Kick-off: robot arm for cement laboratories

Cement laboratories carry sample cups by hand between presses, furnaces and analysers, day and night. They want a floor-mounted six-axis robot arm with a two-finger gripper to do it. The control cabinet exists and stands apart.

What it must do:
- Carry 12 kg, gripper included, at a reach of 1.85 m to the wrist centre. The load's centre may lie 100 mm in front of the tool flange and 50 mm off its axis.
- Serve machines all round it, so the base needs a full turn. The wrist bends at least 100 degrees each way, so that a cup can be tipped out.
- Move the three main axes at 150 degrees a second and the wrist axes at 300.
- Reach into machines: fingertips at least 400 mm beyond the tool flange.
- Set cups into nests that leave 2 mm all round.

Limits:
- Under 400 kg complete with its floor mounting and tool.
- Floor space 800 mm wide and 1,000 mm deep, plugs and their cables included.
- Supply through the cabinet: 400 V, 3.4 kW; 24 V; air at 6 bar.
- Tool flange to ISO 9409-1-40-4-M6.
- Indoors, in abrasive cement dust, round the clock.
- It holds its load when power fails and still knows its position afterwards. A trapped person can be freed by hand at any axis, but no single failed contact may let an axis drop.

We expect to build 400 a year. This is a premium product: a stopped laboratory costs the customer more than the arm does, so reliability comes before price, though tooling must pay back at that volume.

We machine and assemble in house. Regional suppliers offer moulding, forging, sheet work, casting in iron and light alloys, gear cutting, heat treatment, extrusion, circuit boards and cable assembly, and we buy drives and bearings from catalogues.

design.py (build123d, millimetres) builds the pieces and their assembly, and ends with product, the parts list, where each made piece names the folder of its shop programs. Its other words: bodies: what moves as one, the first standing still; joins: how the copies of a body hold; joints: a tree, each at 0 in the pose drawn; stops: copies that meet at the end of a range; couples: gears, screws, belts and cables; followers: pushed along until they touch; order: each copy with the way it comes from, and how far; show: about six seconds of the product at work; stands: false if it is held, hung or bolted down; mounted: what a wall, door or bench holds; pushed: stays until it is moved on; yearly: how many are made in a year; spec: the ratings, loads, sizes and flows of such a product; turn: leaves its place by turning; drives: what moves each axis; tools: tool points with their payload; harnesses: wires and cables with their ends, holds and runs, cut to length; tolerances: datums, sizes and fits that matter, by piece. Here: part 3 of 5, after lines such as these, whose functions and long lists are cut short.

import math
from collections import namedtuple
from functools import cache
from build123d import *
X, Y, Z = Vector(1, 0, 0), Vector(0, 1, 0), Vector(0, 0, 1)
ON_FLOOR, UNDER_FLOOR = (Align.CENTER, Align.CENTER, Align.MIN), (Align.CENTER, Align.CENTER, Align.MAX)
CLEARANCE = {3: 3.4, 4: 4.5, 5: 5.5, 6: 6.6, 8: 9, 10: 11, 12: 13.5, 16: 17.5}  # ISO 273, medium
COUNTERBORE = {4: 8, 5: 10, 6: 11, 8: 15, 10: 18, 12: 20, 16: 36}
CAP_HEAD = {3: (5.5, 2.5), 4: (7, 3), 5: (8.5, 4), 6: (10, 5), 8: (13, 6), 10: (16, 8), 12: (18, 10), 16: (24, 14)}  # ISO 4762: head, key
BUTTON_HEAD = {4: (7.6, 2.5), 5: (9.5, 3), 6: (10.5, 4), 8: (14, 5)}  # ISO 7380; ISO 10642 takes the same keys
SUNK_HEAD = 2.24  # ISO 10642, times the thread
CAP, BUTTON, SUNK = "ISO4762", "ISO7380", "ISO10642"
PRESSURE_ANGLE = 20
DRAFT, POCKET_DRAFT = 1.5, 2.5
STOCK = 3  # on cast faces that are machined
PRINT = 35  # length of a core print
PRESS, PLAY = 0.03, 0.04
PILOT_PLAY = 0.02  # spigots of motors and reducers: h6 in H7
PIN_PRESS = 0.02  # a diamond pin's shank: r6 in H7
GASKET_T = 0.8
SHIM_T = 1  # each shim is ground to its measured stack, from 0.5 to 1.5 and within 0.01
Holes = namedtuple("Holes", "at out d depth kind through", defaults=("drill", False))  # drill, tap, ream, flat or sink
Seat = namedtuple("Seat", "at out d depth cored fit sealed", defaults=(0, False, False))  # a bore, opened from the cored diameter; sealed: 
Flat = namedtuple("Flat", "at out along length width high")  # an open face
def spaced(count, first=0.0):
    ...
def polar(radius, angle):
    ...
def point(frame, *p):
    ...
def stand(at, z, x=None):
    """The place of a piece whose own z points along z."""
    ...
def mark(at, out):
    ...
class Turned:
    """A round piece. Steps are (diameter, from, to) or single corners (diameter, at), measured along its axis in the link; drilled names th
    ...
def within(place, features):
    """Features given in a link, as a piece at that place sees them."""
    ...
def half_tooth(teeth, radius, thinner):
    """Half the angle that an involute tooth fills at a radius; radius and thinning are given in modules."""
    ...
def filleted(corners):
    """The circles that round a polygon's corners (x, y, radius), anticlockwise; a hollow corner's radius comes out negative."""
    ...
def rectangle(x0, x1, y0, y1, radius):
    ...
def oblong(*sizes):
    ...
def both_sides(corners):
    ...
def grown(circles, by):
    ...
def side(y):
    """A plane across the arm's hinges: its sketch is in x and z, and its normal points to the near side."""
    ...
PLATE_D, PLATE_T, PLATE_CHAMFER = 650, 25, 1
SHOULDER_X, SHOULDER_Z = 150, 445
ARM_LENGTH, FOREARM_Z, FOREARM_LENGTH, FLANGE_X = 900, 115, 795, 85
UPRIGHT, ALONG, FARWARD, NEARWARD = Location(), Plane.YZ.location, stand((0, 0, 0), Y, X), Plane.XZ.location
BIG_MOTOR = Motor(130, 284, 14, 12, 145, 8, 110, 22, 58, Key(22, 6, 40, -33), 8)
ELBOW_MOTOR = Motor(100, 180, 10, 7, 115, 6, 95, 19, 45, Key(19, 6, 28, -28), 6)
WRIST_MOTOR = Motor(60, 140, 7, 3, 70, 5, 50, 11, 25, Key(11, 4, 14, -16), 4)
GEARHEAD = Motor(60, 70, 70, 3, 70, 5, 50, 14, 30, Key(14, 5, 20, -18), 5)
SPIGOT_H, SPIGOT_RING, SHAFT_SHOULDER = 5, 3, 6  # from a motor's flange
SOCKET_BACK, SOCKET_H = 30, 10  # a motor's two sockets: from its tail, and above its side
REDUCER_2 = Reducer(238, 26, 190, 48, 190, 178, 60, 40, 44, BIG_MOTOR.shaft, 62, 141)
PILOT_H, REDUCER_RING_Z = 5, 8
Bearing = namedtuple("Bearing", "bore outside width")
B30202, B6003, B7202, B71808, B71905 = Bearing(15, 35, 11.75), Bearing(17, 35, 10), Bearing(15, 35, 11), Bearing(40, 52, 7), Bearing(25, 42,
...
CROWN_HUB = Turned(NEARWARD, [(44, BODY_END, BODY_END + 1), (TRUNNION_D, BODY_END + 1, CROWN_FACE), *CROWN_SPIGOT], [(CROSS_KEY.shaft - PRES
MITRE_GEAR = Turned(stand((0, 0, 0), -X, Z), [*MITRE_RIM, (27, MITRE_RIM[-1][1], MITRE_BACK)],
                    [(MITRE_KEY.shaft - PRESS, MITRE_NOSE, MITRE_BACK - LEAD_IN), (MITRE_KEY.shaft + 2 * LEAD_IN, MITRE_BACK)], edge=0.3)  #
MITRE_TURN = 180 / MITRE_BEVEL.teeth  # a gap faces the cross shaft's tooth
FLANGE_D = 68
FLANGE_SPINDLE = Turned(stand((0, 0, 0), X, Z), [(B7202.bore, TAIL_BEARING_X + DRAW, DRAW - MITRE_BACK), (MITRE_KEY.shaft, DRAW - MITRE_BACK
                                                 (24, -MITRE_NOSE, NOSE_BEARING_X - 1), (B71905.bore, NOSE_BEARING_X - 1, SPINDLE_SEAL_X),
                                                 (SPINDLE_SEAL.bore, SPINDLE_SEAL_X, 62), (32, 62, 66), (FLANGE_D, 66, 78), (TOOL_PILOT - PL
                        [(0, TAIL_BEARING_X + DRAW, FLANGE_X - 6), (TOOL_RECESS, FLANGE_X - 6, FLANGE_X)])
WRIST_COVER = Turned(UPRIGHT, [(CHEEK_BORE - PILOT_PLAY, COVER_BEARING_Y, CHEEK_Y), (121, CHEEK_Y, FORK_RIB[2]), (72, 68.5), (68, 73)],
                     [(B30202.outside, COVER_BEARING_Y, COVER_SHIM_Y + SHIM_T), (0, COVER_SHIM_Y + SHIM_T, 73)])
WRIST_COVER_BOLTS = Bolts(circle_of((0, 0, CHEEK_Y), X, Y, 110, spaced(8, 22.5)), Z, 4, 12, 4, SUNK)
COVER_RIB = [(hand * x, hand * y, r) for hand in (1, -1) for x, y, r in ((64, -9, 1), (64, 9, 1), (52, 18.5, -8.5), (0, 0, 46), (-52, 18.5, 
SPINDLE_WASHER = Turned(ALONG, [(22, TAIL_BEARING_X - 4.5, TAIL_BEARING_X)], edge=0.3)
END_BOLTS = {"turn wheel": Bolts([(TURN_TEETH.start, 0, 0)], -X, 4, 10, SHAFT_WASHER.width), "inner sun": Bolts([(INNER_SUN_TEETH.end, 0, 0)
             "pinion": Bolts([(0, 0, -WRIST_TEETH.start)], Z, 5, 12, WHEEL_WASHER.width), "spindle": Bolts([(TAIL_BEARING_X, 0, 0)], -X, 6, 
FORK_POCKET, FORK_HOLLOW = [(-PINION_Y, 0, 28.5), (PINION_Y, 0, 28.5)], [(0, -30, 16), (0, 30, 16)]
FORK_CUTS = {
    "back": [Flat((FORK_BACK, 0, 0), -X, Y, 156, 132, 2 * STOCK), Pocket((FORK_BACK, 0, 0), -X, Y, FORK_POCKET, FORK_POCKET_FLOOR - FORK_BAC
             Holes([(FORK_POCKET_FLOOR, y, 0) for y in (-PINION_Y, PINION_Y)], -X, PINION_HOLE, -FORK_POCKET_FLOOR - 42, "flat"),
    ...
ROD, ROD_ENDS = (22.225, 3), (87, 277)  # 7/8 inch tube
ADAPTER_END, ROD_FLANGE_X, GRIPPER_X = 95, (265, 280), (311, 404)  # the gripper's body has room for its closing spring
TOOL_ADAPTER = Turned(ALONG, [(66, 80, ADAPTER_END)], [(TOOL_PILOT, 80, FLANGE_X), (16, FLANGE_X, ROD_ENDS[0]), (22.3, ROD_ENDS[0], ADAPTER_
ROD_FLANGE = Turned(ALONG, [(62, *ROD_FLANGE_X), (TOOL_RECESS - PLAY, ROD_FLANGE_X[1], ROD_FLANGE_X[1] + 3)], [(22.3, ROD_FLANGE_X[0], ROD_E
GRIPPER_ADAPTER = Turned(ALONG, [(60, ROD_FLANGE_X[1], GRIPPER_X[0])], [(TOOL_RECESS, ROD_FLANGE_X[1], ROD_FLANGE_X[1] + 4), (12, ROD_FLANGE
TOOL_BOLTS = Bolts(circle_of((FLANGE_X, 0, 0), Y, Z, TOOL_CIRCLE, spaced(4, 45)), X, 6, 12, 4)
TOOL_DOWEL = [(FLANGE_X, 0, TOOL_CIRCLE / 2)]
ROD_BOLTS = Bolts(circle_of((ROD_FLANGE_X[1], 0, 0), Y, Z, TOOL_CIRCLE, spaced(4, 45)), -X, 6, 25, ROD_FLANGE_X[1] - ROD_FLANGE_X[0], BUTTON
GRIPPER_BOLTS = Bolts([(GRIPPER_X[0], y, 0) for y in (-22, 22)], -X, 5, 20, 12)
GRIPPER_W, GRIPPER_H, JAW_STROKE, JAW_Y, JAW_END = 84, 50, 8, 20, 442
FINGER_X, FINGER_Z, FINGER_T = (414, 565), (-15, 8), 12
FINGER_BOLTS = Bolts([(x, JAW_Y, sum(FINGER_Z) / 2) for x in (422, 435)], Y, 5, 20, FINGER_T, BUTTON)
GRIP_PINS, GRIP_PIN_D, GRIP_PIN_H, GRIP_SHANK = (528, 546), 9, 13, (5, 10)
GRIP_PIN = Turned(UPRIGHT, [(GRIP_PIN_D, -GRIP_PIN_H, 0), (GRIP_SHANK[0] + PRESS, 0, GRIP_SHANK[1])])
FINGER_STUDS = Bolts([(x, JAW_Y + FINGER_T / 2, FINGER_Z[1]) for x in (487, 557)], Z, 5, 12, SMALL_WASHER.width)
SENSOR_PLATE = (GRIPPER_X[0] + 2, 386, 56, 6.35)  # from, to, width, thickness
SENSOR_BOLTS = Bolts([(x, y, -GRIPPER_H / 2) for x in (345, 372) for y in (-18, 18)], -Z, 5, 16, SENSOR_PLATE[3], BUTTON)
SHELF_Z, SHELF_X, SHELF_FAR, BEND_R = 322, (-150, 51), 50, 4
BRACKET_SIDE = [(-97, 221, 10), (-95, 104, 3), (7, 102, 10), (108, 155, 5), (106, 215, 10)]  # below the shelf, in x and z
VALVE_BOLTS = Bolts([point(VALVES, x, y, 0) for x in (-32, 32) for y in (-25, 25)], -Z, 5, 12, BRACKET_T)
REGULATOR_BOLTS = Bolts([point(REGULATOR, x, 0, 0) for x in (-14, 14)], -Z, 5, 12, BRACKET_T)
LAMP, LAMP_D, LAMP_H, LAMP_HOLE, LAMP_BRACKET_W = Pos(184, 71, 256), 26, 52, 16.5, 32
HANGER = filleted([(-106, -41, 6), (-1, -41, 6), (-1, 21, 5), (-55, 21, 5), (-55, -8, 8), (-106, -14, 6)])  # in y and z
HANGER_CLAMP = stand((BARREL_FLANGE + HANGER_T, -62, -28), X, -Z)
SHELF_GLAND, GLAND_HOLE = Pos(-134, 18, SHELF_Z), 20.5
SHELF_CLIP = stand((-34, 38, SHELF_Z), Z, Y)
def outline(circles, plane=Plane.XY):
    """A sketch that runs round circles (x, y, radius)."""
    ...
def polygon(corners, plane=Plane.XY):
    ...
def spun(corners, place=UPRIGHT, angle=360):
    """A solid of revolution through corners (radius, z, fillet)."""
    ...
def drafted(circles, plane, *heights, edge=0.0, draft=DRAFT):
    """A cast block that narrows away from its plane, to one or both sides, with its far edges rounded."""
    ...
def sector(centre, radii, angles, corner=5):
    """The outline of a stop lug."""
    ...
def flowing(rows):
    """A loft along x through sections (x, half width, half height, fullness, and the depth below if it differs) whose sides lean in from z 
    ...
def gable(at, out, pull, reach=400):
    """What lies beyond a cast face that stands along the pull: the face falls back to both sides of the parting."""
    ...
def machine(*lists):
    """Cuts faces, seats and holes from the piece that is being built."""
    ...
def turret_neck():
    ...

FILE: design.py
def trough_section(at):
    """A gutter that grows out of the neck and ends in a rolled lip, with a bead under the roll."""
    angle, radius = math.degrees(math.atan2(at.Y, at.X)), math.hypot(at.X, at.Y)
    lip, bead = Vector(radius, at.Z), 2 + 5 * math.tanh((radius - TROUGH_BEAD_OUT) / 8)
    crease, chin, under = lip + Vector(*polar(TROUGH_LIP, 3 * bead - 72)), lip + Vector(bead - 2, -TROUGH_LIP - 4), TROUGH_FLOOR - TROUGH_WALL
    root, toe = TROUGH_ROOT, chin + Vector(*polar(TROUGH_BEAD, -85))
    inner, floor = lip - X * TROUGH_LIP, Vector(root, TROUGH_FLOOR)
    with BuildLine():
        edges = [Bezier((root, under), (radius - 28, under), (radius - 10, under + 4), toe), ThreePointArc(toe, chin + X * TROUGH_BEAD, crease), ThreePointArc(crease, lip + Y * TROUGH_LIP, inner),
                 Bezier(inner, (inner.X, TROUGH_FLOOR + 6), (radius - 32, TROUGH_FLOOR), floor), Line(floor, (root, under))]
    return Rot(0, 0, angle) * Plane.XZ.location * Wire([curve.edge() for curve in edges])


def trough(sections=20):
    lip = Edge.make_spline([Vector(*polar(radius, angle), z) for angle, radius, z in TROUGH_ROWS])
    return Solid.make_loft([trough_section(lip @ (k / sections)) for k in range(sections + 1)])


def tunnel_mouth(reach):
    """The tunnel's near half, and the opening in its end wall."""
    return [drafted(TUNNEL, side(0), TURRET_HALF - TUNNEL_WALL, edge=4), drafted(TUNNEL_MOUTH, side(-20), reach - 20)]


@cache
def turret_blank():
    shoulder = (SHOULDER_X, SHOULDER_Z)
    with BuildPart() as blank:
        add(drafted(PEDESTAL, side(0), TURRET_HALF - 1, 1 - TURRET_HALF))
        for hand in (-1, 1):  # the pedestal's corners follow the motor's
            extrude(polygon([(-220, hand * 44), (-220, hand * 80), (-184, hand * 80)], Plane.XY.offset(NECK_FACE)), 200, dir=Z, mode=Mode.SUBTRACT)
        add(turret_neck())
        add(drafted(COLUMN, side(0), TURRET_HALF - 2, -RING_FAR, edge=12))
        add(drafted(COLUMN_STEP, side(3 - TURRET_HALF), COLUMN_STEP_H + 1, edge=4))
        add(drafted(RING_PAD, side(0), TURRET_HALF - 16, 4 - RING_FAR, edge=2))
        add(drafted(BUTTRESS, side(0), -TURRET_HALF, edge=6))
        add(drafted([(*shoulder, 121)], side(0), TURRET_HALF + STOCK))
        add(trough())
        add(drafted(grown(CLAMP_PAD, 2), Plane(TURRET_CLAMP).offset(-11), 11, -19, edge=4.5))
        add(drafted(oblong(PIN_X - 28, PIN_X + 28, PIN_FACE, PIN_PIVOT, 8), side(0), 46, -46, edge=4))
        add([drafted(sector(shoulder, LUG_RADII, angles), side(-50), -50 - LUG_Y, edge=2) for angles in TURRET_LUGS])
        add([drafted(TUNNEL, side(0), -TURRET_HALF - 5, draft=-POCKET_DRAFT), *tunnel_mouth(2 * TURRET_HALF - 10)], mode=Mode.SUBTRACT)
        add(drafted([(*shoulder, REDUCER_2.spigot / 2 - STOCK)], side(-TURRET_HALF - STOCK), SHOULDER_WALL - TURRET_HALF, edge=4, draft=POCKET_DRAFT), mode=Mode.SUBTRACT)
        add(drafted([(*shoulder, 49)], side(0), 30, -30, draft=-POCKET_DRAFT), mode=Mode.SUBTRACT)
        add(drafted([(*shoulder, MOTOR_2_ROOM)], side(TURRET_HALF), TURRET_HALF - STOCK, edge=8, draft=POCKET_DRAFT), mode=Mode.SUBTRACT)
    return blank.part


def pin_pocket():
    """Its flanks meet the stop pin when that has leant over."""
    (length, width, above), lean = PIN_POCKET, math.radians(PIN_LEAN)
    waist, low = PIN_D / 2 / math.cos(lean), PIN_FACE - PRINT
    flank = [(waist + (PIN_PIVOT - low) * math.tan(lean), low), (width / 2, PIN_PIVOT - (width / 2 - waist) / math.tan(lean)), (width / 2, PIN_PIVOT + 2 * above)]
    with BuildPart() as pocket:
        add(drafted(oblong(PIN_X - length / 2, PIN_X + length / 2, low + 1, PIN_PIVOT + above, 4), side(0), 60, -60))
        extrude(polygon(flank + [(-y, z) for y, z in flank[::-1]], Plane.YZ.offset(PIN_X)), length, both=True, mode=Mode.INTERSECT)
    return pocket.part


@cache
def turret_cores():
    pockets = [drafted(pocket, side(0), TURRET_HALF - 20, -TURRET_HALF - PRINT, edge=4) for pocket in (COLUMN_POCKET, NOSE_POCKET)]
    return [spun(GEAR_ROOM) + spun(PINION_ROOM, Pos(MOTOR_1_X, 0, 0)), *pockets, pin_pocket()]


def trough_print():
    """The room of the outside core that forms the trough."""
    reach = max(radius for _, radius, _ in TROUGH_ROWS) + TROUGH_LIP + PRINT
    return drafted(TROUGH_PRINT, side(0), reach).fuse(*tunnel_mouth(2 * TURRET_HALF - 10))


def make_turret():
    with BuildPart() as turret:
        add(turret_blank())
        add(turret_cores(), mode=Mode.SUBTRACT)
        machine(*TURRET_CUTS.values())
    return turret.part


def arm_beam(wall=0.0, ends=(0, 0)):
    """The tapering beam, with a broad bevel along each side of its face; its ends lean in toward the face."""
    (z0, *first), (z1, *last) = ARM_ROWS
    sections = []
    for z in (z0 - 20, z1 + 20):
        half, face = (a + (b - a) * (z - z0) / (z1 - z0) for a, b in zip(first, last))
        right = [(face - wall / 2, ARM_FACE + wall, 16 - wall), (half - 1.5 - wall, ARM_FACE + 30 + wall / 2, 18 - wall), (half - wall, ARM_PARTING, 0), (half - 1.5 - wall, ARM_BACK - wall, 16 - wall)]
        sections.append(polygon(both_sides(right), Plane.XY.offset(z)))
    with BuildPart() as beam:
        loft(sections, ruled=True)
        add([gable((0, ARM_PARTING, z0 + ends[0]), -Z, Y), gable((0, ARM_PARTING, z1 - ends[1]), Z, Y)], mode=Mode.SUBTRACT)
    return beam.part


def slot(z, width, height):
    r = min(width, height) / 2
    return [(r - width / 2, z + r - height / 2, r), (width / 2 - r, z + height / 2 - r, r)]


@cache
def lower_arm_blank():
    with BuildPart() as blank:
        for hub in (SHOULDER_HUB, ELBOW_HUB):
            r = hub.radius
            section = [(0, -hub.back, 0), (r - 1.5, -hub.back, 3), (r, -ARM_PARTING, 0), (r - 2, -hub.rim, 4), (r - 12, -hub.rim, 3), (r - 15, -hub.floor, 3), (0, -hub.floor, 0)]
            add(spun(section, Pos(0, 0, hub.z) * NEARWARD))
            inward = math.copysign(hub.tongue, ARM_LENGTH / 2 - hub.z)
            add(drafted([(0, hub.z, hub.tongue + 3), (0, hub.z + inward, hub.tongue + 3)], side(ARM_PARTING), ARM_PARTING - ARM_FACE, edge=hub.tongue / 2, draft=POCKET_DRAFT))
        add(arm_beam())
        add([drafted([(x, z, BOSS_D / 2 + 1)], side(ARM_FACE + 30), ARM_FACE + 30 - BOSS_Y, edge=2) for x, z in ARM_BOSSES])
        add([drafted(CLAMP_PAD, Plane(clamp).offset(-CLAMP_PAD_H - 7), CLAMP_PAD_H + 7, edge=1.5) for clamp in ARM_CLAMPS])
        add(drafted(oblong(80, PAD_X, PAD_Z - PAD_SIZE[0] / 2, PAD_Z + PAD_SIZE[0] / 2, 7), side(ARM_PARTING), PAD_SIZE[1], edge=2))
        add([drafted(buffer.block, side(BUFFER_ROOT), BUFFER_ROOT - buffer.top) for buffer in (SHOULDER_BUFFER, ELBOW_BUFFER)])
        add(drafted(oblong(-15, 15, -SHOULDER_HUB.radius - 1, -100, 3), side(ARM_PARTING), 11, -11))  # the gate's pad
        for hub in (SHOULDER_HUB, ELBOW_HUB):
            add(drafted([(0, hub.z, hub.recess / 2 - STOCK)], side(hub.back + 4), hub.back + 4 - hub.seat - STOCK, edge=3, draft=POCKET_DRAFT), mode=Mode.SUBTRACT)
    return blank.part


def lower_arm_prints():
    """The core's arms, which leave the windows."""
    outer = [drafted(grown(slot(*window), 1), side(ARM_FACE + 24), 24 + PRINT) for window in (ARM_SLOT, ARM_OVAL)]
    return outer + [drafted(slot(*window), side(ARM_PARTING), ARM_PARTING - ARM_BACK - PRINT) for window in ARM_WINDOWS]


@cache
def lower_arm_core():
    with BuildPart() as core:
        add(arm_beam(ARM_WALL, (12, 6)))
        add([drafted([(0, hub.z, hub.radius)], side(-100), -100 - hub.floor, edge=8) for hub in (SHOULDER_HUB, ELBOW_HUB)], mode=Mode.SUBTRACT)
        add(lower_arm_prints())
    return core.part


def make_lower_arm():
    with BuildPart() as arm:
        add(lower_arm_blank())
        add(lower_arm_core(), mode=Mode.SUBTRACT)
        machine(*ARM_CUTS.values())
    return arm.part


@cache
def elbow_housing_blank():
    parting = side(HOUSING_PARTING)
    with BuildPart() as blank:
        add(drafted(HOUSING, parting, HOUSING_PARTING - HOUSING_NEAR, HOUSING_PARTING - HOUSING_FAR, edge=14))
        add([gable((HOUSING_FRONT + 2 * STOCK, HOUSING_PARTING, 0), X, Y), gable((HOUSING_REAR + GASKET_T - 2 * STOCK, HOUSING_PARTING, 0), -X, Y)], mode=Mode.SUBTRACT)
        add(drafted([(0, 0, ELBOW_RING_R + 2)], parting, HOUSING_PARTING - ELBOW_FACE + STOCK, HOUSING_PARTING - CAP_FACE - STOCK))
        add(drafted(sector((0, 0), *ELBOW_LUG, 7), side(HOUSING_NEAR + 5), HOUSING_NEAR + 5 - LUG_Y, edge=4))
        add(drafted(sector((0, 0), *LUG_RECESS, 7), side(LUG_Y), -LUG_RECESS_DEPTH, edge=3, draft=POCKET_DRAFT), mode=Mode.SUBTRACT)
        add([drafted(shape, side(HOUSING_NEAR + 5), HOUSING_NEAR + 4 - LUG_Y, edge=3) for shape in (LUG_RIB, LUG_BOSS)])
        add([drafted([(x, z, 12)], side(HOUSING_NEAR + 5), HOUSING_NEAR + 7 - y) for x, y, z in BRACKET_BOLTS.at])
    return blank.part


def elbow_housing_prints():
    return drafted([(0, 0, 68)], side(HOUSING_PARTING), HOUSING_PARTING - ELBOW_FACE + PRINT, HOUSING_PARTING - CAP_FACE - PRINT)


@cache
def elbow_housing_core():
    with BuildPart() as core:
        add(drafted(HOUSING_ROOM, side(HOUSING_PARTING), HOUSING_PARTING - HOUSING_NEAR - HOUSING_WALL, HOUSING_PARTING - HOUSING_FAR + HOUSING_WALL, edge=9))
        add(drafted([(0, 0, ELBOW_RING_R - 2)], side(ELBOW_FACE), -25, edge=5), mode=Mode.SUBTRACT)
        add(drafted([(0, 0, ELBOW_RING_R + 2)], side(CAP_FACE), 17, edge=5), mode=Mode.SUBTRACT)
        add(elbow_housing_prints())
        extrude(outline(FRONT_MOUTH, Plane.YZ.offset(HOUSING_FRONT + PRINT)), -PRINT - 45)
        extrude(outline(REAR_MOUTH, Plane.YZ.offset(HOUSING_REAR - PRINT)), PRINT + 30)
    return core.part


def make_elbow_housing():
    with BuildPart() as housing:
        add(elbow_housing_blank())
        add(elbow_housing_core(), mode=Mode.SUBTRACT)
        machine(*HOUSING_CUTS.values())
    return housing.part


def faceted(rows):
    return Solid.make_loft([outline(oblong(*row[1:]), Plane.YZ.offset(row[0])).wire() for row in rows], ruled=True)


def screw_scallops(radius, floor):
    return [drafted([(y, z, radius), (y + math.copysign(30, y), z, radius)], Plane.YZ.offset(floor), -80, draft=-POCKET_DRAFT) for _, y, z in MOTOR_COVER_BOLTS.at]


@cache
def motor_cover_blank():
    with BuildPart() as blank:
        add([drafted(rib, Plane.YZ.offset(MOTOR_COVER_ROOM[-2][0]), -20) for rib in MOTOR_COVER_RIBS])
        add(Pos(-MOTOR_COVER_RIB_H, 0, 0) * faceted(MOTOR_COVER_ROWS), mode=Mode.INTERSECT)
        add(faceted(MOTOR_COVER_ROWS))
        add(screw_scallops(8, HOUSING_REAR - MOTOR_COVER_BOLTS.grip - 2), mode=Mode.SUBTRACT)
    return blank.part


def motor_cover_print():
    x, *mouth = MOTOR_COVER_ROOM[0]
    return drafted(oblong(*mouth), Plane.YZ.offset(x), PRINT)


@cache
def motor_cover_core():
    with BuildPart() as core:
        add(faceted(MOTOR_COVER_ROOM))
        add(screw_scallops(13, HOUSING_REAR + STOCK), mode=Mode.SUBTRACT)
        add(motor_cover_print())
    return core.part


MOTOR_COVER_CUTS = {"joint": [Flat((HOUSING_REAR, HOUSING_PARTING, 80), X, Y, 230, 320, STOCK)], "outside": MOTOR_COVER_BOLTS.clear(2)}


def make_motor_cover():
    with BuildPart() as cover:
        add(motor_cover_blank())
        add(motor_cover_core(), mode=Mode.SUBTRACT)
        machine(*MOTOR_COVER_CUTS.values())
    return cover.part


@cache
def barrel_blank():
    joint = Plane.YZ.offset(HOUSING_FRONT - STOCK)
    with BuildPart() as blank:
        add(drafted(oblong(HOUSING_NEAR, HOUSING_FAR, 0, HOUSING_TOP - 1, 18), joint, BARREL_FLANGE - HOUSING_FRONT + STOCK, edge=3))
        add(spun(BARREL, Pos(0, 0, FOREARM_Z) * ALONG))
        add(drafted([(DRIVE_4.centre[0], DRIVE_4.centre[1] + FOREARM_Z, TIP_SEAT / 2 + 7.5)], joint, TIP_BEARING_X + B6003.width + 8 - HOUSING_FRONT + STOCK, edge=5))
        add(drafted(BARREL_LEDGE, joint, BARREL_BOSS - HOUSING_FRONT + STOCK, edge=2))
        add([drafted([(y, z, 15.5)], joint, BARREL_BOSS - x + STOCK, edge=2) for x, y, z in BARREL_BOLTS.at])
    return blank.part


def barrel_core():
    return spun(BARREL_ROOM, Pos(0, 0, FOREARM_Z) * ALONG)


def make_barrel():
    with BuildPart() as barrel:
        add(barrel_blank())
        add(barrel_core(), mode=Mode.SUBTRACT)
        machine(*BARREL_CUTS.values())
    return barrel.part


@cache
def forearm_tube_blank():
    with BuildPart() as blank:
        add(spun(FOREARM_TUBE, ALONG * Rot(0, 0, 90)))
        add(flowing(FLARE_ROWS))
        add(FOREARM_CLIP * ring(0, CLIP_BOSS_D, -15, 2 * STOCK))
        add([gable((TUBE_ROOT - 5, 0, 0), -X, Z), gable((TUBE_END + 5, 0, 0), X, Z), gable(point(FOREARM_CLIP, 0, 0, STOCK), Y, Z)], mode=Mode.SUBTRACT)
    return blank.part


def forearm_tube_core():
    return spun(FOREARM_ROOM, ALONG)


def make_forearm_tube():
    with BuildPart() as tube:
        add(forearm_tube_blank())
        add(forearm_tube_core(), mode=Mode.SUBTRACT)
        machine(*FOREARM_CUTS.values())
    return tube.part


@cache
def wrist_fork_blank():
    start, end, out, high = FORK_RIB
    with BuildPart() as scoop:  # room for the flange at the ends of its bend
        add(drafted(oblong(-130, -10, -SCOOP_W / 2, SCOOP_W / 2, 6), Plane.XY.offset(28), 46, draft=-2 * POCKET_DRAFT))
        extrude(polygon(SCOOP, Plane.XZ), SCOOP_W, both=True, mode=Mode.INTERSECT)
    with BuildPart() as blank:
        add(flowing(FORK_ROWS))
        add([scoop.part, Rot(180, 0, 0) * scoop.part, gable((FORK_BACK - 5, 0, 0), -X, Z)], mode=Mode.SUBTRACT)
        add(spun([*NEAR_CHEEK, (CHEEK_R, 0, 0), (CHEEK_R, CHEEK_Y + STOCK, 9), (0, CHEEK_Y + 6, 0)], FARWARD))
        add(drafted(oblong(start, end, 0, out, 8), Plane.XY, high, -high, edge=5))
        add(spun(NEAR_RIB, Pos(0, NEAR_RIB_Y, 0) * ALONG))
        add(drafted(oblong(FORK_THROAT, 2 * CHEEK_R, 1 - FORK_GAP / 2, FORK_GAP / 2 - 1, 5), Plane.XY, 74, -74, draft=-DRAFT), mode=Mode.SUBTRACT)
    return blank.part


def wrist_fork_prints():
    near = [(0, STOCK - COVER_SHIM_Y - 1, 0), (13, STOCK - COVER_SHIM_Y, 3), (15, STOCK - NEAR_FLOOR, 3), (CHEEK_BORE / 2 - 4, STOCK + 1.5 - NEAR_FLOOR, 4)]
    cheeks = spun([*near, (CHEEK_BORE / 2 - 4, CHEEK_Y + PRINT, 0), (0, CHEEK_Y + PRINT + 2, 0)], FARWARD)
    pocket = Solid.extrude(outline(grown(FORK_POCKET, -STOCK), Plane.YZ.offset(FORK_POCKET_FLOOR - STOCK)).face(), -X * 3 * PRINT)
    return [cheeks, pocket - gable((FORK_BACK - PRINT, 0, 0), -X, Z)]

@cache
def wrist_fork_core():
    floor = Plane.YZ.offset(FORK_POCKET_FLOOR - 2 * STOCK)
    with BuildPart() as core:
        add(wrist_fork_prints())
        add([Solid.make_cylinder(11.5, -FORK_POCKET_FLOOR, floor.shift_origin((floor.origin.X, y, 0))) for y in (-PINION_Y, PINION_Y)])
        add(drafted(FORK_HOLLOW, floor, 52, edge=8))
    return core.part


def make_wrist_fork():
    with BuildPart() as fork:
        add(wrist_fork_blank())
        add(wrist_fork_core(), mode=Mode.SUBTRACT)
        machine(*FORK_CUTS.values())
    return fork.part


# ================================================================ gears and shafts
def tooth_gaps(teeth, piece):
    """The ring of gaps that the hob leaves, from the start of the teeth to their end."""
    m, count = teeth.module, teeth.teeth
    root, top = count / 2 - 1.25, count / 2 + 1.1
    foot = max(root, count / 2 * math.cos(math.radians(PRESSURE_ANGLE)))
    arcs, edges = (foot, count / 2, top) if count < 60 else (foot, top), []
    for k in range(count):
        at = lambda radius, hand, k=k: Vector(polar(m * radius, 360 * k / count + hand * math.degrees(half_tooth(count, radius, teeth.backlash / 2 / m))))
        for hand in (-1, 1):
            edges += [Edge.make_three_point_arc(*[at(radius, hand) for radius in (a, (a + b) / 2, b)]) for a, b in zip(arcs, arcs[1:])]
            edges += [Edge.make_line(at(root, hand), at(foot, hand))] if foot > root else []
        edges += [Edge.make_line(at(top, -1), at(top, 1)), Edge.make_line(at(root, 1), at(root, -1, k + 1))]
    gaps = Face(Wire.make_circle(teeth.tip / 2 + m), [Wire(edges)])
    return Solid.extrude(Pos(0, 0, teeth.start - piece.start) * gaps, Z * (teeth.end - teeth.start))


def bevel_gaps(bevel):
    """Each gap narrows toward the apex, and runs out past heel and toe."""
    left = bevel.flank()
    right = [Vector(p.X, -p.Y, p.Z) for p in left]
    sections = [Wire([Edge.make_spline([p * size for p in left]), Edge.make_three_point_arc(left[-1] * size, bevel.heel(bevel.shift + 1.1) * size, right[-1] * size),
                      Edge.make_spline([p * size for p in right[::-1]]), Edge.make_line(right[0] * size, left[0] * size)]) for size in (bevel.toe, 1.04)]
    gap = Solid.make_loft(sections, ruled=True)
    return [Rot(0, 0, angle) * gap for angle in spaced(bevel.teeth, 180 / bevel.teeth)]


def keyway(key, piece):
    return Pos(0, -key.width / 2, 0) * Solid.make_box(key.reach, key.width, piece.length)


def round_piece(piece, *cuts, teeth=None, key=None):
    """A turned blank with its hobbed teeth, its broached keyway and the holes and seats that follow."""
    with BuildPart() as part:
        revolve(piece.section(), Axis.Z)
        if teeth:
            add(tooth_gaps(teeth, piece), mode=Mode.SUBTRACT)
        if key:
            add(keyway(key, piece), mode=Mode.SUBTRACT)
        machine(*cuts)
    return part.part


SWIVEL_WHEEL_CUTS = SWIVEL_WHEEL.own(SWIVEL_WHEEL_BOLTS.clear())
ROLL_WHEEL_CUTS = ROLL_WHEEL.own(ROLL_WHEEL_BOLTS.clear(7))
INNER_SHAFT_ENDS = INNER_SHAFT.own(END_BOLTS["turn wheel"].tapped() + END_BOLTS["inner sun"].tapped())
INNER_SHAFT_KEYS = TURN_KEY.seat(INNER_SHAFT) + SUN_KEY.seat(INNER_SHAFT)
PINION_SHAFT_END = PINION_SHAFT.own(END_BOLTS["pinion"].tapped())
CROWN_WHEEL_CUTS = CROWN_WHEEL.own(CROWN_BOLTS.clear())
CROWN_HUB_CUTS = CROWN_HUB.own(CROWN_BOLTS.moved(NEARWARD).tapped(CROWN_FACE - BODY_END - 1))
ROLL_SPINDLE_CUTS = ROLL_SPINDLE.own([*ROLL_WHEEL_BOLTS.tapped(), WHEEL_GROOVE, Holes(FOREARM_BOLTS.at, X, CLEARANCE[FOREARM_BOLTS.d], FOREARM_BOLTS.grip, "drill", True)])
FLANGE_SPINDLE_CUTS = FLANGE_SPINDLE.own([*TOOL_BOLTS.tapped(), Holes(TOOL_DOWEL, X, DOWEL[0], 7, "ream"), *END_BOLTS["spindle"].tapped(), mark((70, FLANGE_D / 2, 0), Y)])
SPINDLE_WASHER_CUTS = SPINDLE_WASHER.own(END_BOLTS["spindle"].clear())
MOTOR_ADAPTER_CUTS = MOTOR_ADAPTER.own(ADAPTER_BOLTS.clear(6) + MOTOR_3_BOLTS.tapped())
MOTOR_CAP_CUTS = MOTOR_CAP.own(CAP_BOLTS.clear())
ROLL_CAP_CUTS = ROLL_CAP.own(ROLL_CAP_BOLTS.clear(6))
CABLE_TUBE_CUTS = CABLE_TUBE.own(TUBE_BOLTS.clear())
WRIST_COVER_CUTS, WRIST_COVER_LAND = WRIST_COVER.own(WRIST_COVER_BOLTS.clear()), CHEEK_Y + WRIST_COVER_BOLTS.grip - WRIST_COVER.start
TOOL_ADAPTER_CUTS = TOOL_ADAPTER.own(TOOL_BOLTS.clear(6))
TOOL_ADAPTER_PIN = TOOL_ADAPTER.own([Holes(TOOL_DOWEL, -X, DOWEL[0], 6.2, "ream"), Holes(TOOL_DOWEL, -X, 3, ADAPTER_END - FLANGE_X, "drill", True)])  # blind and vented: the dowel is caught
ROD_FLANGE_CUTS = ROD_FLANGE.own(ROD_BOLTS.clear())
GRIPPER_ADAPTER_CUTS = GRIPPER_ADAPTER.own(ROD_BOLTS.tapped() + GRIPPER_BOLTS.clear(19))


def make_swivel_wheel():
    return round_piece(SWIVEL_WHEEL, SWIVEL_WHEEL_CUTS, teeth=SWIVEL_TEETH)


def make_swivel_pinion():
    return round_piece(SWIVEL_PINION, teeth=SWIVEL_PINION_TEETH, key=BIG_MOTOR.key)


def make_roll_pinion():
    return round_piece(ROLL_PINION, ROLL_PINION_SLOT, teeth=ROLL_PINION_TEETH)


def make_bend_pinion():
    return round_piece(BEND_PINION, BEND_PINION_SLOT, teeth=BEND_PINION_TEETH)


def make_turn_pinion():
    return round_piece(TURN_PINION, TURN_PINION_SLOT, teeth=TURN_PINION_TEETH)


def make_roll_wheel():
    return round_piece(ROLL_WHEEL, ROLL_WHEEL_CUTS, teeth=ROLL_TEETH)


def make_bend_wheel():
    return round_piece(BEND_WHEEL, teeth=BEND_TEETH, key=BEND_KEY)


def make_turn_wheel():
    return round_piece(TURN_WHEEL, teeth=TURN_TEETH, key=TURN_KEY)


def make_rear_stub():
    return round_piece(REAR_STUB, BEND_KEY.seat(REAR_STUB))


def make_front_stub():
    return round_piece(FRONT_STUB, teeth=SUN_TEETH)


def make_inner_pinion():
    return round_piece(INNER_SUN, teeth=INNER_SUN_TEETH, key=SUN_KEY)


def make_wrist_wheel():
    return round_piece(WRIST_WHEEL, teeth=WRIST_TEETH, key=PINION_KEY)


def make_inner_shaft():
    return round_piece(INNER_SHAFT, INNER_SHAFT_KEYS, INNER_SHAFT_ENDS)


def tube(outside, wall, length):
    with BuildPart() as part:
        with BuildSketch():
            Circle(outside / 2)
            Circle(outside / 2 - wall, mode=Mode.SUBTRACT)
        extrude(amount=length)
    return part.part


def make_hollow_shaft():
    with BuildPart() as shaft:
        add(tube(*SHAFT_TUBE, SHAFT_TUBE_LENGTH))
        machine(SHAFT_TUBE_CUTS)
    return shaft.part


def make_pinion_shaft():
    with BuildPart() as shaft:
        revolve(PINION_SHAFT.section(), Axis.Z)
        with Locations((0, 0, -PINION_SHAFT.start)):
            add(bevel_gaps(PINION_BEVEL), mode=Mode.SUBTRACT)
        machine(PINION_KEY.seat(PINION_SHAFT), PINION_SHAFT_END)
    return shaft.part


def make_crown_wheel():
    with BuildPart() as wheel:
        revolve(CROWN_WHEEL.section(), Axis.Z)
        with Locations((0, 0, PINION_Y - CROWN_WHEEL.start)):
            add(bevel_gaps(CROWN_BEVEL), mode=Mode.SUBTRACT)
        machine(CROWN_WHEEL_CUTS)
    return wheel.part


def make_cross_shaft():
    with BuildPart() as shaft:
        revolve(CROSS_SHAFT.section(), Axis.Z)
        with Locations((0, 0, -CROSS_SHAFT.start)):
            add(bevel_gaps(MITRE_BEVEL), mode=Mode.SUBTRACT)
        machine(CROSS_KEY.seat(CROSS_SHAFT))
    return shaft.part


def make_mitre_gear():
    with BuildPart() as gear:
        revolve(MITRE_GEAR.section(), Axis.Z)
        with Locations(Pos(0, 0, -MITRE_GEAR.start) * Rot(0, 0, MITRE_TURN)):
            add(bevel_gaps(MITRE_BEVEL), mode=Mode.SUBTRACT)
        add(keyway(MITRE_KEY, MITRE_GEAR), mode=Mode.SUBTRACT)
    return gear.part


def make_crown_hub():
    return round_piece(CROWN_HUB, CROWN_HUB_CUTS, key=CROSS_KEY)


# ================================================================ other turned and milled pieces
def make_tilt_body():
    return round_piece(TILT_BODY, *map(TILT_BODY.own, TILT_BODY_CUTS.values()))


def make_flange_spindle():
    return round_piece(FLANGE_SPINDLE, MITRE_KEY.seat(FLANGE_SPINDLE), FLANGE_SPINDLE_CUTS)


def make_spindle_washer():
    return round_piece(SPINDLE_WASHER, SPINDLE_WASHER_CUTS)


def make_tip_bush():
    return round_piece(TIP_BUSH, TIP_BUSH_CUTS)


def make_wrist_cover():
    with BuildPart() as cover:
        revolve(WRIST_COVER.section(), Axis.Z)
        with BuildSketch(Plane.XY.offset(WRIST_COVER_LAND)):
            Circle(CHEEK_R)
            add(outline(COVER_RIB), mode=Mode.SUBTRACT)
        extrude(amount=WRIST_COVER.length, mode=Mode.SUBTRACT)
        machine(WRIST_COVER_CUTS)
    return cover.part


def make_roll_spindle():
    return round_piece(ROLL_SPINDLE, ROLL_SPINDLE_CUTS)


def make_inner_spacer():
    return round_piece(INNER_SPACER)


def make_outer_spacer():
    return round_piece(OUTER_SPACER)


def make_long_spacer():
    return round_piece(LONG_SPACER)


def make_short_spacer():
    return round_piece(SHORT_SPACER)


def make_thrust_washer():
    return round_piece(THRUST_WASHER)


def make_motor_adapter():
    return round_piece(MOTOR_ADAPTER, MOTOR_ADAPTER_CUTS)


def make_motor_cap():
    return round_piece(MOTOR_CAP, MOTOR_CAP_CUTS)


def make_cable_tube():
    return round_piece(CABLE_TUBE, CABLE_TUBE_CUTS)


def make_guide_sleeve():
    return round_piece(GUIDE_SLEEVE)


def make_stop_pin():
    return round_piece(STOP_PIN, STOP_PIN_CUTS)


def make_cable_bush():
    return round_piece(CABLE_BUSH)


def make_roll_cap():
    return round_piece(ROLL_CAP, ROLL_CAP_CUTS)


def damper(buffer):
    with BuildPart() as pad:
        extrude(outline(centred(*buffer.pad, DAMPER_CORNER)), DAMPER_T)
        machine(buffer.bolts.clear(DAMPER_T - DAMPER_GRIP))
    return pad.part


def make_shoulder_damper():
    return damper(SHOULDER_BUFFER)


def make_elbow_damper():
    return damper(ELBOW_BUFFER)


def make_gear_case():
    with BuildPart() as case:
        extrude(outline(GEAR_CASE, Plane.YZ.offset(CASE_BACK)), HOUSING_FRONT - CASE_BACK)
        machine(*GEAR_CASE_CUTS.values())
    return case.part


def make_tool_adapter():
    return round_piece(TOOL_ADAPTER, TOOL_ADAPTER_CUTS + TOOL_ADAPTER_PIN)


def make_extension_tube():
    return tube(*ROD, ROD_ENDS[1] - ROD_ENDS[0])


def make_extension_flange():
    return round_piece(ROD_FLANGE, ROD_FLANGE_CUTS)


def make_gripper_adapter():
    return round_piece(GRIPPER_ADAPTER, GRIPPER_ADAPTER_CUTS)


def make_grip_pin():
    return round_piece(GRIP_PIN)


FINGER = oblong(*FINGER_X, *FINGER_Z, 2)
GRIP_PIN_SEATS = [(x, JAW_Y + FINGER_T / 2, FINGER_Z[0]) for x in GRIP_PINS]
FINGER_CUTS = {"side": FINGER_BOLTS.clear(), "edges": [Holes(GRIP_PIN_SEATS, -Z, GRIP_SHANK[0], GRIP_SHANK[1] + 1, "ream"), *FINGER_STUDS.tapped()]}


def make_finger():
    with BuildPart() as finger:
        extrude(outline(FINGER, side(JAW_Y)), -FINGER_T)
        machine(*FINGER_CUTS.values())
    return finger.part


# ================================================================ plate and sheet: an outline, its holes (x, y, d) and its thickness
Blank = namedtuple("Blank", "circles holes thickness")


def pierced(bolts, u="X", v="Y"):
    return [(getattr(Vector(p), u), getattr(Vector(p), v), CLEARANCE[bolts.d]) for p in bolts.at]


def centred(length, width, radius):
    return oblong(-length / 2, length / 2, -width / 2, width / 2, radius)


def octagon(across, corner, radius):
    a, b = across / 2, across / 2 - corner
    return filleted([(x, y, radius) for x, y in ((a, -b), (a, b), (b, a), (-b, a), (-a, b), (-a, -b), (-b, -a), (b, -a))])


PANEL_HOLES = [(a * BOARD_HOLES[0] / 2, b * BOARD_HOLES[1] / 2, CLEARANCE[4]) for a in (-1, 1) for b in (-1, 1)]
FOUNDATION_PLATE = Blank([(0, 0, PLATE_D / 2)], [], PLATE_T)
BOTTOM_PLATE = Blank([(0, 0, HATCH_SEAT / 2 - 1)], pierced(HATCH_BOLTS), SHEET_T)
BLANKING_PLATE = Blank(centred(*PANEL_PLATE, 4), PANEL_HOLES, SHEET_T)
BUTTON_PLATE = Blank(centred(*PANEL_PLATE, 4), PANEL_HOLES + [(x, 0, BUTTON_HOLE) for x in BUTTON_ROW], SHEET_T)
BOARD = Blank(centred(*BOARD_SIZE, 2), [(x, y, BOARD_HOLE_D) for x, y, _ in PANEL_HOLES], BOARD_T)
STOP_PLATE = Blank(centred(*STOP_BLOCK[:2], 10), [], STOP_BLOCK[2])

STOP_PLATE_CUTS = STOP_BOLT._replace(at=[(0, 0, 0)]).clear()
PAD_COVER = Blank(centred(PAD_SIZE[0] - 14, PAD_SIZE[1] - 4, 8), [], PAD_BOLT.grip)
MOTOR_LID = Blank(octagon(BIG_MOTOR.square, LID_CORNER, 4), pierced(LID_BOLTS), LID_T)
GUARD_PLATE = Blank(oblong(*SENSOR_PLATE[:2], -SENSOR_PLATE[2] / 2, SENSOR_PLATE[2] / 2, 4), pierced(SENSOR_BOLTS), SENSOR_PLATE[3])
HANGER_PLATE = Blank(HANGER, [], HANGER_T)
HANGER_PLACE = Plane.YZ.offset(BARREL_FLANGE).location
HANGER_CUTS = within(HANGER_PLACE, HANGER_BOLTS.clear() + CLAMP_BOLTS.moved(HANGER_CLAMP).tapped())
SHELF_HOLES = pierced(VALVE_BOLTS) + pierced(REGULATOR_BOLTS) + [(SHELF_GLAND.position.X, SHELF_GLAND.position.Y, GLAND_HOLE)]
SHELF_CUTS = CLIP_BOLT.moved(SHELF_CLIP).tapped(BRACKET_T)
CROWN_SHIM = Blank([(0, 0, TRUNNION_D / 2 - 0.5)], [(0, 0, CROWN_BORE + 0.5), *pierced(CROWN_BOLTS)], SHIM_T)
MITRE_SHIM = Blank([(0, 0, 22.5)], [(0, 0, B71808.bore + 0.2)], SHIM_T)
SPINDLE_SHIM = Blank([(0, 0, 11)], [(0, 0, B7202.bore + 0.2)], SHIM_T)
BEARING_SHIM = Blank([(0, 0, B30202.outside / 2 - 0.1)], [(0, 0, PINION_HOLE + 0.5)], SHIM_T)
BEARING_PLATE = Blank([(0, 0, 27.5)], [*BEARING_SHIM.holes, *pierced(BEARING_PLATE_BOLTS)], BRACKET_T)
Gasket = namedtuple("Gasket", "outside window holes")  # two rings of corners
COVER_GASKET = Gasket(COVER_JOINT, rectangle(-BOX_MOUTH[0] / 2, BOX_MOUTH[0] / 2, *BOX_MOUTH[1:], 14), pierced(COVER_BOLTS, "Y", "Z"))
MOTOR_GASKET = Gasket(rectangle(HOUSING_NEAR + 2, HOUSING_FAR - 2, -66, HOUSING_TOP - 4, 20), rectangle(*REAR_WINDOW), pierced(MOTOR_COVER_BOLTS, "Y", "Z"))
CAP_GASKET = Blank([(0, 0, MOTOR_CAP.outside[0][0] / 2)], [(0, 0, CAP_HOLE), *pierced(CAP_BOLTS, "X", "Z")], GASKET_T)
HATCH_GASKET = Blank(BOTTOM_PLATE.circles, [(0, 0, HATCH_D), *BOTTOM_PLATE.holes], GASKET_T)
PANEL_MEMBRANE = BLANKING_PLATE._replace(thickness=GASKET_T)  # under each plate; the buttons are pressed through it
LAMP_FOOT, LAMP_TIP, LAMP_BEND_R = 203, 201, 5


def plate(blank, *cuts):
    with BuildPart() as part:
        with BuildSketch():
            add(outline(blank.circles))
            for x, y, d in blank.holes:
                with Locations((x, y)):
                    Circle(d / 2, mode=Mode.SUBTRACT)
        extrude(amount=blank.thickness)
        machine(*cuts)
    return part.part


def gasket(size):
    with BuildPart() as part:
        add(plate(Blank(filleted(size.outside), size.holes, GASKET_T)))
        extrude(outline(filleted(size.window)), GASKET_T, mode=Mode.SUBTRACT)
    return part.part


def make_cover_gasket():
    return gasket(COVER_GASKET)


def make_motor_gasket():
    return gasket(MOTOR_GASKET)


def make_cap_gasket():
    return plate(CAP_GASKET)


def make_hatch_gasket():
    return plate(HATCH_GASKET)


def make_panel_membrane():
    return plate(PANEL_MEMBRANE)


def make_spindle_shim():
    return plate(SPINDLE_SHIM)


def make_crown_shim():
    return plate(CROWN_SHIM)


def make_mitre_shim():
    return plate(MITRE_SHIM)


def make_bearing_shim():
    return plate(BEARING_SHIM)


def make_bearing_plate():
    return plate(BEARING_PLATE)


def make_foundation_plate():
    with BuildPart() as foundation:
        add(plate(FOUNDATION_PLATE, *PLATE_CUTS.values()))
        chamfer(foundation.faces().sort_by(Axis.Z)[-1].outer_wire().edges(), PLATE_CHAMFER)
    return foundation.part


def make_bottom_plate():
    return plate(BOTTOM_PLATE)


def make_blanking_plate():
    return plate(BLANKING_PLATE)


def make_button_plate():
    return plate(BUTTON_PLATE)


def make_measuring_board():
    return plate(BOARD)


def make_brake_board():
    return plate(BOARD)


def make_stop_plate():
    return plate(STOP_PLATE, STOP_PLATE_CUTS)


def make_pad_cover():
    return plate(PAD_COVER, PAD_BOLT.clear())


def make_motor_lid():
    return plate(MOTOR_LID)


def make_guard_plate():
    return plate(GUARD_PLATE)


def make_harness_hanger():
    return plate(HANGER_PLATE, HANGER_CUTS)


def make_valve_bracket():
    knee = SHELF_Z - BRACKET_T - BEND_R
    with BuildPart() as bracket:
        extrude(polygon(BRACKET_SIDE + [(x, knee, 0) for x in SHELF_X[::-1]], side(BRACKET_Y)), BRACKET_T)
        revolve(bracket.faces().sort_by(Axis.Z)[-1], Axis((0, BRACKET_Y + BEND_R, knee), -X), 90)
        extrude(bracket.faces().sort_by(Axis.Y)[-1], SHELF_FAR - BRACKET_Y - BEND_R)
        machine(BRACKET_BOLTS.clear(), [Holes([(x, y, SHELF_Z)], Z, d, BRACKET_T, "drill", True) for x, y, d in SHELF_HOLES], SHELF_CUTS)
    return bracket.part


def make_lamp_bracket():
    x, y, z = LAMP.position
    knee = z - LAMP_T - LAMP_BEND_R
    with BuildPart() as bracket:
        with Locations((BARREL_FLANGE + LAMP_T / 2, y, LAMP_FOOT)):
            Box(LAMP_T, LAMP_BRACKET_W, knee - LAMP_FOOT, align=ON_FLOOR)
        revolve(bracket.faces().sort_by(Axis.Z)[-1], Axis((BARREL_FLANGE + LAMP_T + LAMP_BEND_R, 0, knee), Y), 90)
        extrude(bracket.faces().sort_by(Axis.X)[-1], LAMP_TIP - BARREL_FLANGE - LAMP_T - LAMP_BEND_R)
        machine(LAMP_BOLTS.clear(), [Holes([(x, y, z)], Z, LAMP_HOLE, LAMP_T, "drill", True)])
    return bracket.part


# ================================================================ conduit clamps
def saddle_arch(play, rise):
    return [(y, d / 2 + rise, d / 2 + play) for y, d in CLAMP_BORES[::-1]]


def saddle(width, play=0.0, rise=0.0):
    """A strip that arches over both conduits, with a foot on each side."""
    arch = saddle_arch(play, rise)
    knee = arch[0][0] + arch[0][2] + 2 * CLAMP_T
    under = lambda t: [(-CLAMP_LENGTH, -10, 1), (CLAMP_LENGTH, -10, 1), (CLAMP_LENGTH, t - 1, 1), (knee, 2 * CLAMP_T, t - 2 * CLAMP_T), *grown(arch, t),
                       (-knee, 2 * CLAMP_T, t - 2 * CLAMP_T), (-CLAMP_LENGTH, t - 1, 1)]
    with BuildPart() as strip:
        with BuildSketch(Plane.YZ):
            add(outline(under(CLAMP_T)))
            add(outline(under(0)), mode=Mode.SUBTRACT)
        extrude(amount=width, both=True)
        extrude(outline(centred(width, CLAMP_LENGTH, CLAMP_CORNER)), CLAMP_LENGTH, mode=Mode.INTERSECT)
        machine(CLAMP_BOLTS.clear())
    return strip.part


def make_clamp_strap():
    return saddle(CLAMP_W, rise=-CLAMP_SQUEEZE)


def make_conduit_guide():
    return saddle(GUIDE_W, GUIDE_PLAY, GUIDE_RISE)


# ================================================================ bought parts
@cache
def make_screw(head, d, length):
    across, key = CAP_HEAD[d] if head == CAP else BUTTON_HEAD[d]
    r, top = across / 2, {CAP: d, BUTTON: 0.55 * d, SUNK: 0}[head]
    crown = {CAP: [(d / 2, 0), (r, 0), (r, 0.9 * d), (r - 0.09 * d, d)],
             BUTTON: [(d / 2, 0), (r, 0), (r, 0.15 * top), (0.9 * r, 0.4 * top), (0.68 * r, 0.75 * top), (0.46 * r, top)],
             SUNK: [(d / 2, (1 - SUNK_HEAD) * d / 2), (SUNK_HEAD * d / 2, 0)]}[head]
    with BuildPart() as screw:
        revolve(polygon([(0, -length), (d / 2 - 0.4, -length), (d / 2, 0.4 - length), *crown, (0, top)], Plane.XZ), Axis.Z)
        with BuildSketch(Plane.XY.offset(top)):
            RegularPolygon(key / 2, 6, major_radius=False)
        extrude(amount=-(0.55 if head == CAP else 0.4) * d, mode=Mode.SUBTRACT)
    return screw.part


def ring(bore, outside, start, end):
    return spun([(bore / 2, start), (outside / 2, start), (outside / 2, end), (bore / 2, end)])


def make_washer(size):
    return tube(size.outside, (size.outside - size.bore) / 2, size.width)


def make_snap_ring():
    with BuildPart() as snap_ring:
        with BuildSketch():
            Circle(SNAP_RING.outside / 2)
            Circle(SNAP_RING.bore / 2, mode=Mode.SUBTRACT)
            Rectangle(SNAP_GAP, SNAP_RING.outside, align=(Align.CENTER, Align.MAX), mode=Mode.SUBTRACT)
        extrude(amount=SNAP_RING.width)
    return snap_ring.part


def make_bearing(size, *shares, taper=0.0):
    """Its rings, from the bore outward; tapered races narrow toward the cup's back, which is on top."""
    races = [size.bore + share * (size.outside - size.bore) for share in shares]
    cup_front, cone_front = (size.width - CUP_WIDTH, CONE_WIDTH) if taper else (0, size.width)
    spans = [(0, cone_front), *[(cup_front, cone_front) for _ in races[1:]], (cup_front, size.width)]
    tracks = lambda play, ends: [[(race * (1 + taper * (1 - 2 * z / size.width)) + play, z) for z in span] for race, span in zip(races, ends)]
    bores, outsides = [[(size.bore, *spans[0])], *tracks(0.1, spans[1:])], [*tracks(0, spans), [(size.outside, *spans[-1])]]
    rings = [Turned(UPRIGHT, outside, bore, edge=0.3) for bore, outside in zip(bores, outsides)]
    return [piece.place * round_piece(piece) for piece in rings]


def make_lip_seal(size):
    """The air side lies on z = 0."""
    section = [(0.93, 0), (1, 0.1), (1, 0.9), (0.93, 1), (0.72, 1), (0.72, 0.28), (0.34, 0.28), (0.3, 0.5), (0.42, 0.66), (0.36, 0.95), (0.23, 0.95), (0, 0.72), (0.2, 0.28), (0.22, 0)]
    with BuildPart() as seal:
        revolve(polygon([((size.bore + a * (size.outside - size.bore)) / 2, b * size.width) for a, b in section], Plane.XZ), Axis.Z)
    return seal.part


def make_end_cap(size):
    return round_piece(Turned(UPRIGHT, [(size.outside, 0, size.width)], [(0, 0, 1.5), (size.bore, 1.5, size.width)]))


def make_o_ring(seat):
    with BuildPart() as o_ring:
        Torus(seat / 2 - CORD_DEPTH + CORD / 2, CORD / 2)
    return o_ring.part


def make_face_ring(d):
    """An O-ring of that mean diameter, squeezed into the face z = 0."""
    with BuildPart() as o_ring:
        with Locations((0, 0, -CORD_DEPTH / 2)):
            Torus(d / 2, CORD / 2)
    return o_ring.part


def make_pivot_screw():
    (across, high), (d, length) = PIVOT_HEAD, PIVOT_THREAD
    with BuildPart() as screw:
        add([ring(0, d, -length, 0), ring(0, PIVOT_D - PLAY, 0, PIVOT_LENGTH), ring(0, across, PIVOT_LENGTH, PIVOT_LENGTH + high)])
        with BuildSketch(Plane.XY.offset(PIVOT_LENGTH + high)):
            RegularPolygon(4, 6, major_radius=False)
        extrude(amount=-6, mode=Mode.SUBTRACT)
    return screw.part


def make_hose_fitting():
    with BuildPart() as fitting:
        add([ring(6, FITTING_THREAD, -8, 0), ring(6, 14, 0, FITTING_H)])
    return fitting.part


def make_bleed_fitting():
    with BuildPart() as fitting:
        add([ring(BLEED_JET, BLEED_THREAD, -5, 0), ring(BLEED_JET, 9, 0, FITTING_H)])
    return fitting.part


def make_key(key):
    with BuildPart() as part:
        with BuildSketch():
            SlotOverall(key.length, key.width)
        extrude(amount=key.width)
    return part.part


def make_dowel(d, length):
    return round_piece(Turned(UPRIGHT, [(d, 0, length)], edge=0.6))


def make_diamond_pin(d, length, shank):
    """Relieved along x, toward the round dowel or the pilot, so that it only clocks the joint."""
    with BuildPart() as pin:
        add(make_dowel(d + PIN_PRESS, length))
        with BuildSketch(Plane.XY.offset(shank)):
            Circle(d)
            Polygon((0.4 * d, 0), (0, 0.62 * d), (-0.4 * d, 0), (0, -0.62 * d), align=None, mode=Mode.SUBTRACT)
        extrude(amount=length, mode=Mode.SUBTRACT)
        add(ring(d - PILOT_PLAY, 2 * d, shank, length), mode=Mode.SUBTRACT)
    return pin.part


def make_oil_plug():
    with BuildPart() as plug:
        revolve(polygon([(0, -PLUG_LENGTH), (PLUG_D / 2, -PLUG_LENGTH), (PLUG_D / 2, 0), (PLUG_HEAD / 2, 0), (PLUG_HEAD / 2, 4), (PLUG_HEAD / 2 - 1, 5), (0, 5)], Plane.XZ), Axis.Z)
        with BuildSketch(Plane.XY.offset(5)):
            RegularPolygon(3, 6, major_radius=False)
        extrude(amount=-7, mode=Mode.SUBTRACT)
    return plug.part


def make_flush_plug():
    with BuildPart() as plug:
        Cylinder(PLUG_D / 2, PLUG_LENGTH, align=UNDER_FLOOR)
        with BuildSketch():
            RegularPolygon(3, 6, major_radius=False)
        extrude(amount=-5, mode=Mode.SUBTRACT)
    return plug.part


def make_nut(thread, across, height):
    with BuildPart() as nut:
        with BuildSketch():
            RegularPolygon(across / 2, 6, major_radius=False)
            Circle(thread / 2, mode=Mode.SUBTRACT)
        extrude(amount=height)
    return nut.part


def motor_shell(motor):
    """A square case with a spigot, relieved at the corners for its four screws."""
    bolts = motor_bolts(motor, UPRIGHT, 0)
    with BuildPart() as case:
        extrude(outline(octagon(motor.square, motor.corner, 1.5)), motor.length)
        with BuildSketch(Plane.XY.offset(motor.flange)):
            with PolarLocations(motor.circle / 2 + 10, 4, 45):
                SlotCenterToCenter(20, COUNTERBORE[motor.bolt] + 3)
        extrude(amount=motor.length, mode=Mode.SUBTRACT)
        Cylinder((motor.spigot - PILOT_PLAY) / 2, SPIGOT_H, align=UNDER_FLOOR)
        if motor in (BIG_MOTOR, ELBOW_MOTOR):
            add(ring(motor.spigot - 2 * CORD_DEPTH, motor.spigot + 1, -SPIGOT_RING - CORD_WIDTH / 2, CORD_WIDTH / 2 - SPIGOT_RING), mode=Mode.SUBTRACT)
        machine(bolts.clear())
    return case.part


def motor_shaft(motor, *inside):
    shaft = Turned(UPRIGHT, [(motor.shaft, -motor.shaft_length, -SHAFT_SHOULDER), *inside])
    with BuildPart() as rotor:
        revolve(shaft.place * shaft.section(), Axis.Z)
        if motor.key:
            add(motor.key.place(shaft) * make_key(motor.key))
        machine([Holes([(0, 0, -motor.shaft_length)], -Z, motor.tap, 3 * motor.tap)])
    return rotor.part


def motor_sockets(motor):
    """The mouths of the power and the resolver socket."""
    return [Vector(hand * 0.19 * motor.square, motor.square / 2 + SOCKET_H, motor.length - SOCKET_BACK) for hand in (-1, 1)]


def motor_bearings(motor):
    return [Pos(0, 0, share * motor.length) for share in (0.01, 0.76)]


def make_motor(motor):
    """Case, stator, brake, resolver, rotor and one of its two bearings."""
    journal, bore, room, at = motor.shaft + 4, 0.46 * motor.square, 0.84 * motor.square, lambda share: share * motor.length
    stages = [(bore + 1, room, at(0.1), at(0.58)), (journal + 1, 0.9 * room, at(0.6), at(0.75)), (journal + 1, 0.55 * room, at(0.82), at(0.91))]
    ball = Bearing(journal + 0.1, journal + motor.square / 4, at(0.045))
    with BuildPart() as case:
        add(motor_shell(motor))
        add([seat * ring(0, ball.outside + PLAY, 0, ball.width) for seat in motor_bearings(motor)], mode=Mode.SUBTRACT)
        for mouth in motor_sockets(motor):
            with Locations(stand(mouth, Y, X)):
                if motor is BIG_MOTOR:
                    Cylinder(12, SOCKET_H, align=UNDER_FLOOR)
                else:
                    Box(17, 13, SOCKET_H, align=UNDER_FLOOR)
        if motor is BIG_MOTOR:
            wide, high, start, end = DUCT
            wall = -motor.square / 2
            extrude(polygon([(wall, start), (wall, end), (wall - high, end - 22), (wall - high, start)], Plane.YZ), wide / 2, both=True)
            for x in (-30, 30):
                with Locations(stand((x, wall - 5, end - 11), (0, -2, 1))):
                    Cylinder(4, 8)
            machine(LID_BOLTS.tapped())
        add([ring(0, journal + 0.1, -SPIGOT_H, at(0.93))] + [ring(0, *stage[1:]) for stage in stages], mode=Mode.SUBTRACT)
    rotor = motor_shaft(motor, (journal, -SHAFT_SHOULDER, at(0.1) + 0.1), (bore, at(0.1) + 0.1, at(0.58) - 0.1), (journal, at(0.58) - 0.1, at(0.92)))
    return [case.part, *[ring(*stage) for stage in stages], rotor, *make_bearing(ball)]


def make_gearhead():
    """Case, planet carrier and sun."""
    with BuildPart() as case:
        add(motor_shell(GEARHEAD))
        add([ring(0, 20.1, -SPIGOT_H, 14), ring(0, 46, 14, 42), ring(0, 24.1, 42, GEARHEAD.length), ring(0, WRIST_MOTOR.spigot, GEARHEAD.length - SPIGOT_H - 1, GEARHEAD.length)], mode=Mode.SUBTRACT)
    coupling = GEARHEAD.length - WRIST_MOTOR.shaft_length
    sun = Turned(UPRIGHT, [(8, 24, 42), (24, 42, GEARHEAD.length - SHAFT_SHOULDER)], [(0, 24, coupling), (WRIST_MOTOR.shaft, coupling, GEARHEAD.length - SHAFT_SHOULDER)])
    with BuildPart() as wheel:
        revolve(sun.place * sun.section(), Axis.Z)
        add(Pos(0, 0, coupling) * keyway(WRIST_MOTOR.key, sun), mode=Mode.SUBTRACT)
    return case.part, motor_shaft(GEARHEAD, (20, -SHAFT_SHOULDER, 14.1), (45, 14.1, 41.9)) - ring(0, 8.4, 23, 42), wheel.part


def make_reducer(size, case_cuts, output_cuts, input_cuts=(), key=None):
    """Case with its pin ring, output carrier with the discs, and eccentric input shaft. z = 0 is the case's seating face."""
    top, front, middle = size.spigot_length, -size.reach, (size.spigot_length - size.reach) / 2
    with BuildPart() as case:
        add([ring(size.output + 0.1, size.nose, front + 2, 0), ring(size.output + 0.1, size.flange, -size.flange_t, 0), ring(size.output + 0.1, size.spigot - PILOT_PLAY, 0, top)])
        add(ring(size.output - 8, size.output + 1, middle - 8, middle + 8))
        add([ring(size.spigot - 2 * CORD_DEPTH, size.spigot + 1, REDUCER_RING_Z - CORD_WIDTH / 2, REDUCER_RING_Z + CORD_WIDTH / 2), ring(0, size.output + 2, top - 4, top)], mode=Mode.SUBTRACT)
        machine(case_cuts)
    with BuildPart() as output:
        add([ring(0, size.output, front, top - 4), ring(0, size.pilot - PILOT_PLAY, front - PILOT_H, front)])
        add([ring(size.output - 8.2, size.output + 1, middle - 8.1, middle + 8.1), ring(0, size.input + 0.1, middle - 12, top), ring(0, size.input + 12.2, middle - 8.1, middle + 8.1)], mode=Mode.SUBTRACT)
        if not key:
            machine([Seat((0, 0, front - PILOT_H), -Z, TUBE_SEAL.bore + PLAY, top - front, fit=True, sealed=True)])
        machine(output_cuts)
    with BuildPart() as shaft:
        add([ring(size.bore, size.input, middle - 11, size.input_end), ring(size.bore, size.input + 12, middle - 8, middle + 8)])
        if key:
            with Locations((key.reach / 2, 0, 0)):
                Box(key.reach, key.width, 4 * size.input_end, mode=Mode.SUBTRACT)
        else:
            machine(input_cuts)
    return case.part, output.part, shaft.part


def make_heavy_socket():
    with BuildPart() as socket:
        extrude(outline(centred(*HEAVY_FLANGE[:2], 4)), HEAVY_FLANGE[2])
        extrude(outline(centred(*HEAVY_BODY, 4)), HEAVY_SOCKET_H)
        extrude(outline(centred(HEAVY_CUTOUT[0] - 4, HEAVY_CUTOUT[1] - 4, 4), Plane.XY.offset(-HEAVY_INSERT)), HEAVY_INSERT + HEAVY_SOCKET_H + 12)
        with Locations(*[stand((x, 0, HEAVY_SOCKET_H - 9), Y) for x in (-22, 22)]):  # the latches' pivots
            Cylinder(5, HEAVY_BODY[1] + 12)
        with GridLocations(*HEAVY_HOLES, 2, 2):
            Cylinder(CLEARANCE[4] / 2, 3 * HEAVY_FLANGE[2], mode=Mode.SUBTRACT)
    return socket.part


def make_heavy_plug():
    with BuildPart() as hood:
        add(drafted(centred(*HEAVY_BODY, 7), Plane.XY, HEAVY_HOOD_H, edge=4, draft=1))
        with Locations(*[stand((x, 0, 9), Y) for x in (-22, 22)]):
            Cylinder(3, HEAVY_BODY[1] + 10)
        extrude(outline(centred(HEAVY_CUTOUT[0] - 4, HEAVY_CUTOUT[1] - 4, 4)), 12, mode=Mode.SUBTRACT)
        add(ring(0, 25, HEAVY_HOOD_H - 8, HEAVY_HOOD_H), mode=Mode.SUBTRACT)
    return hood.part
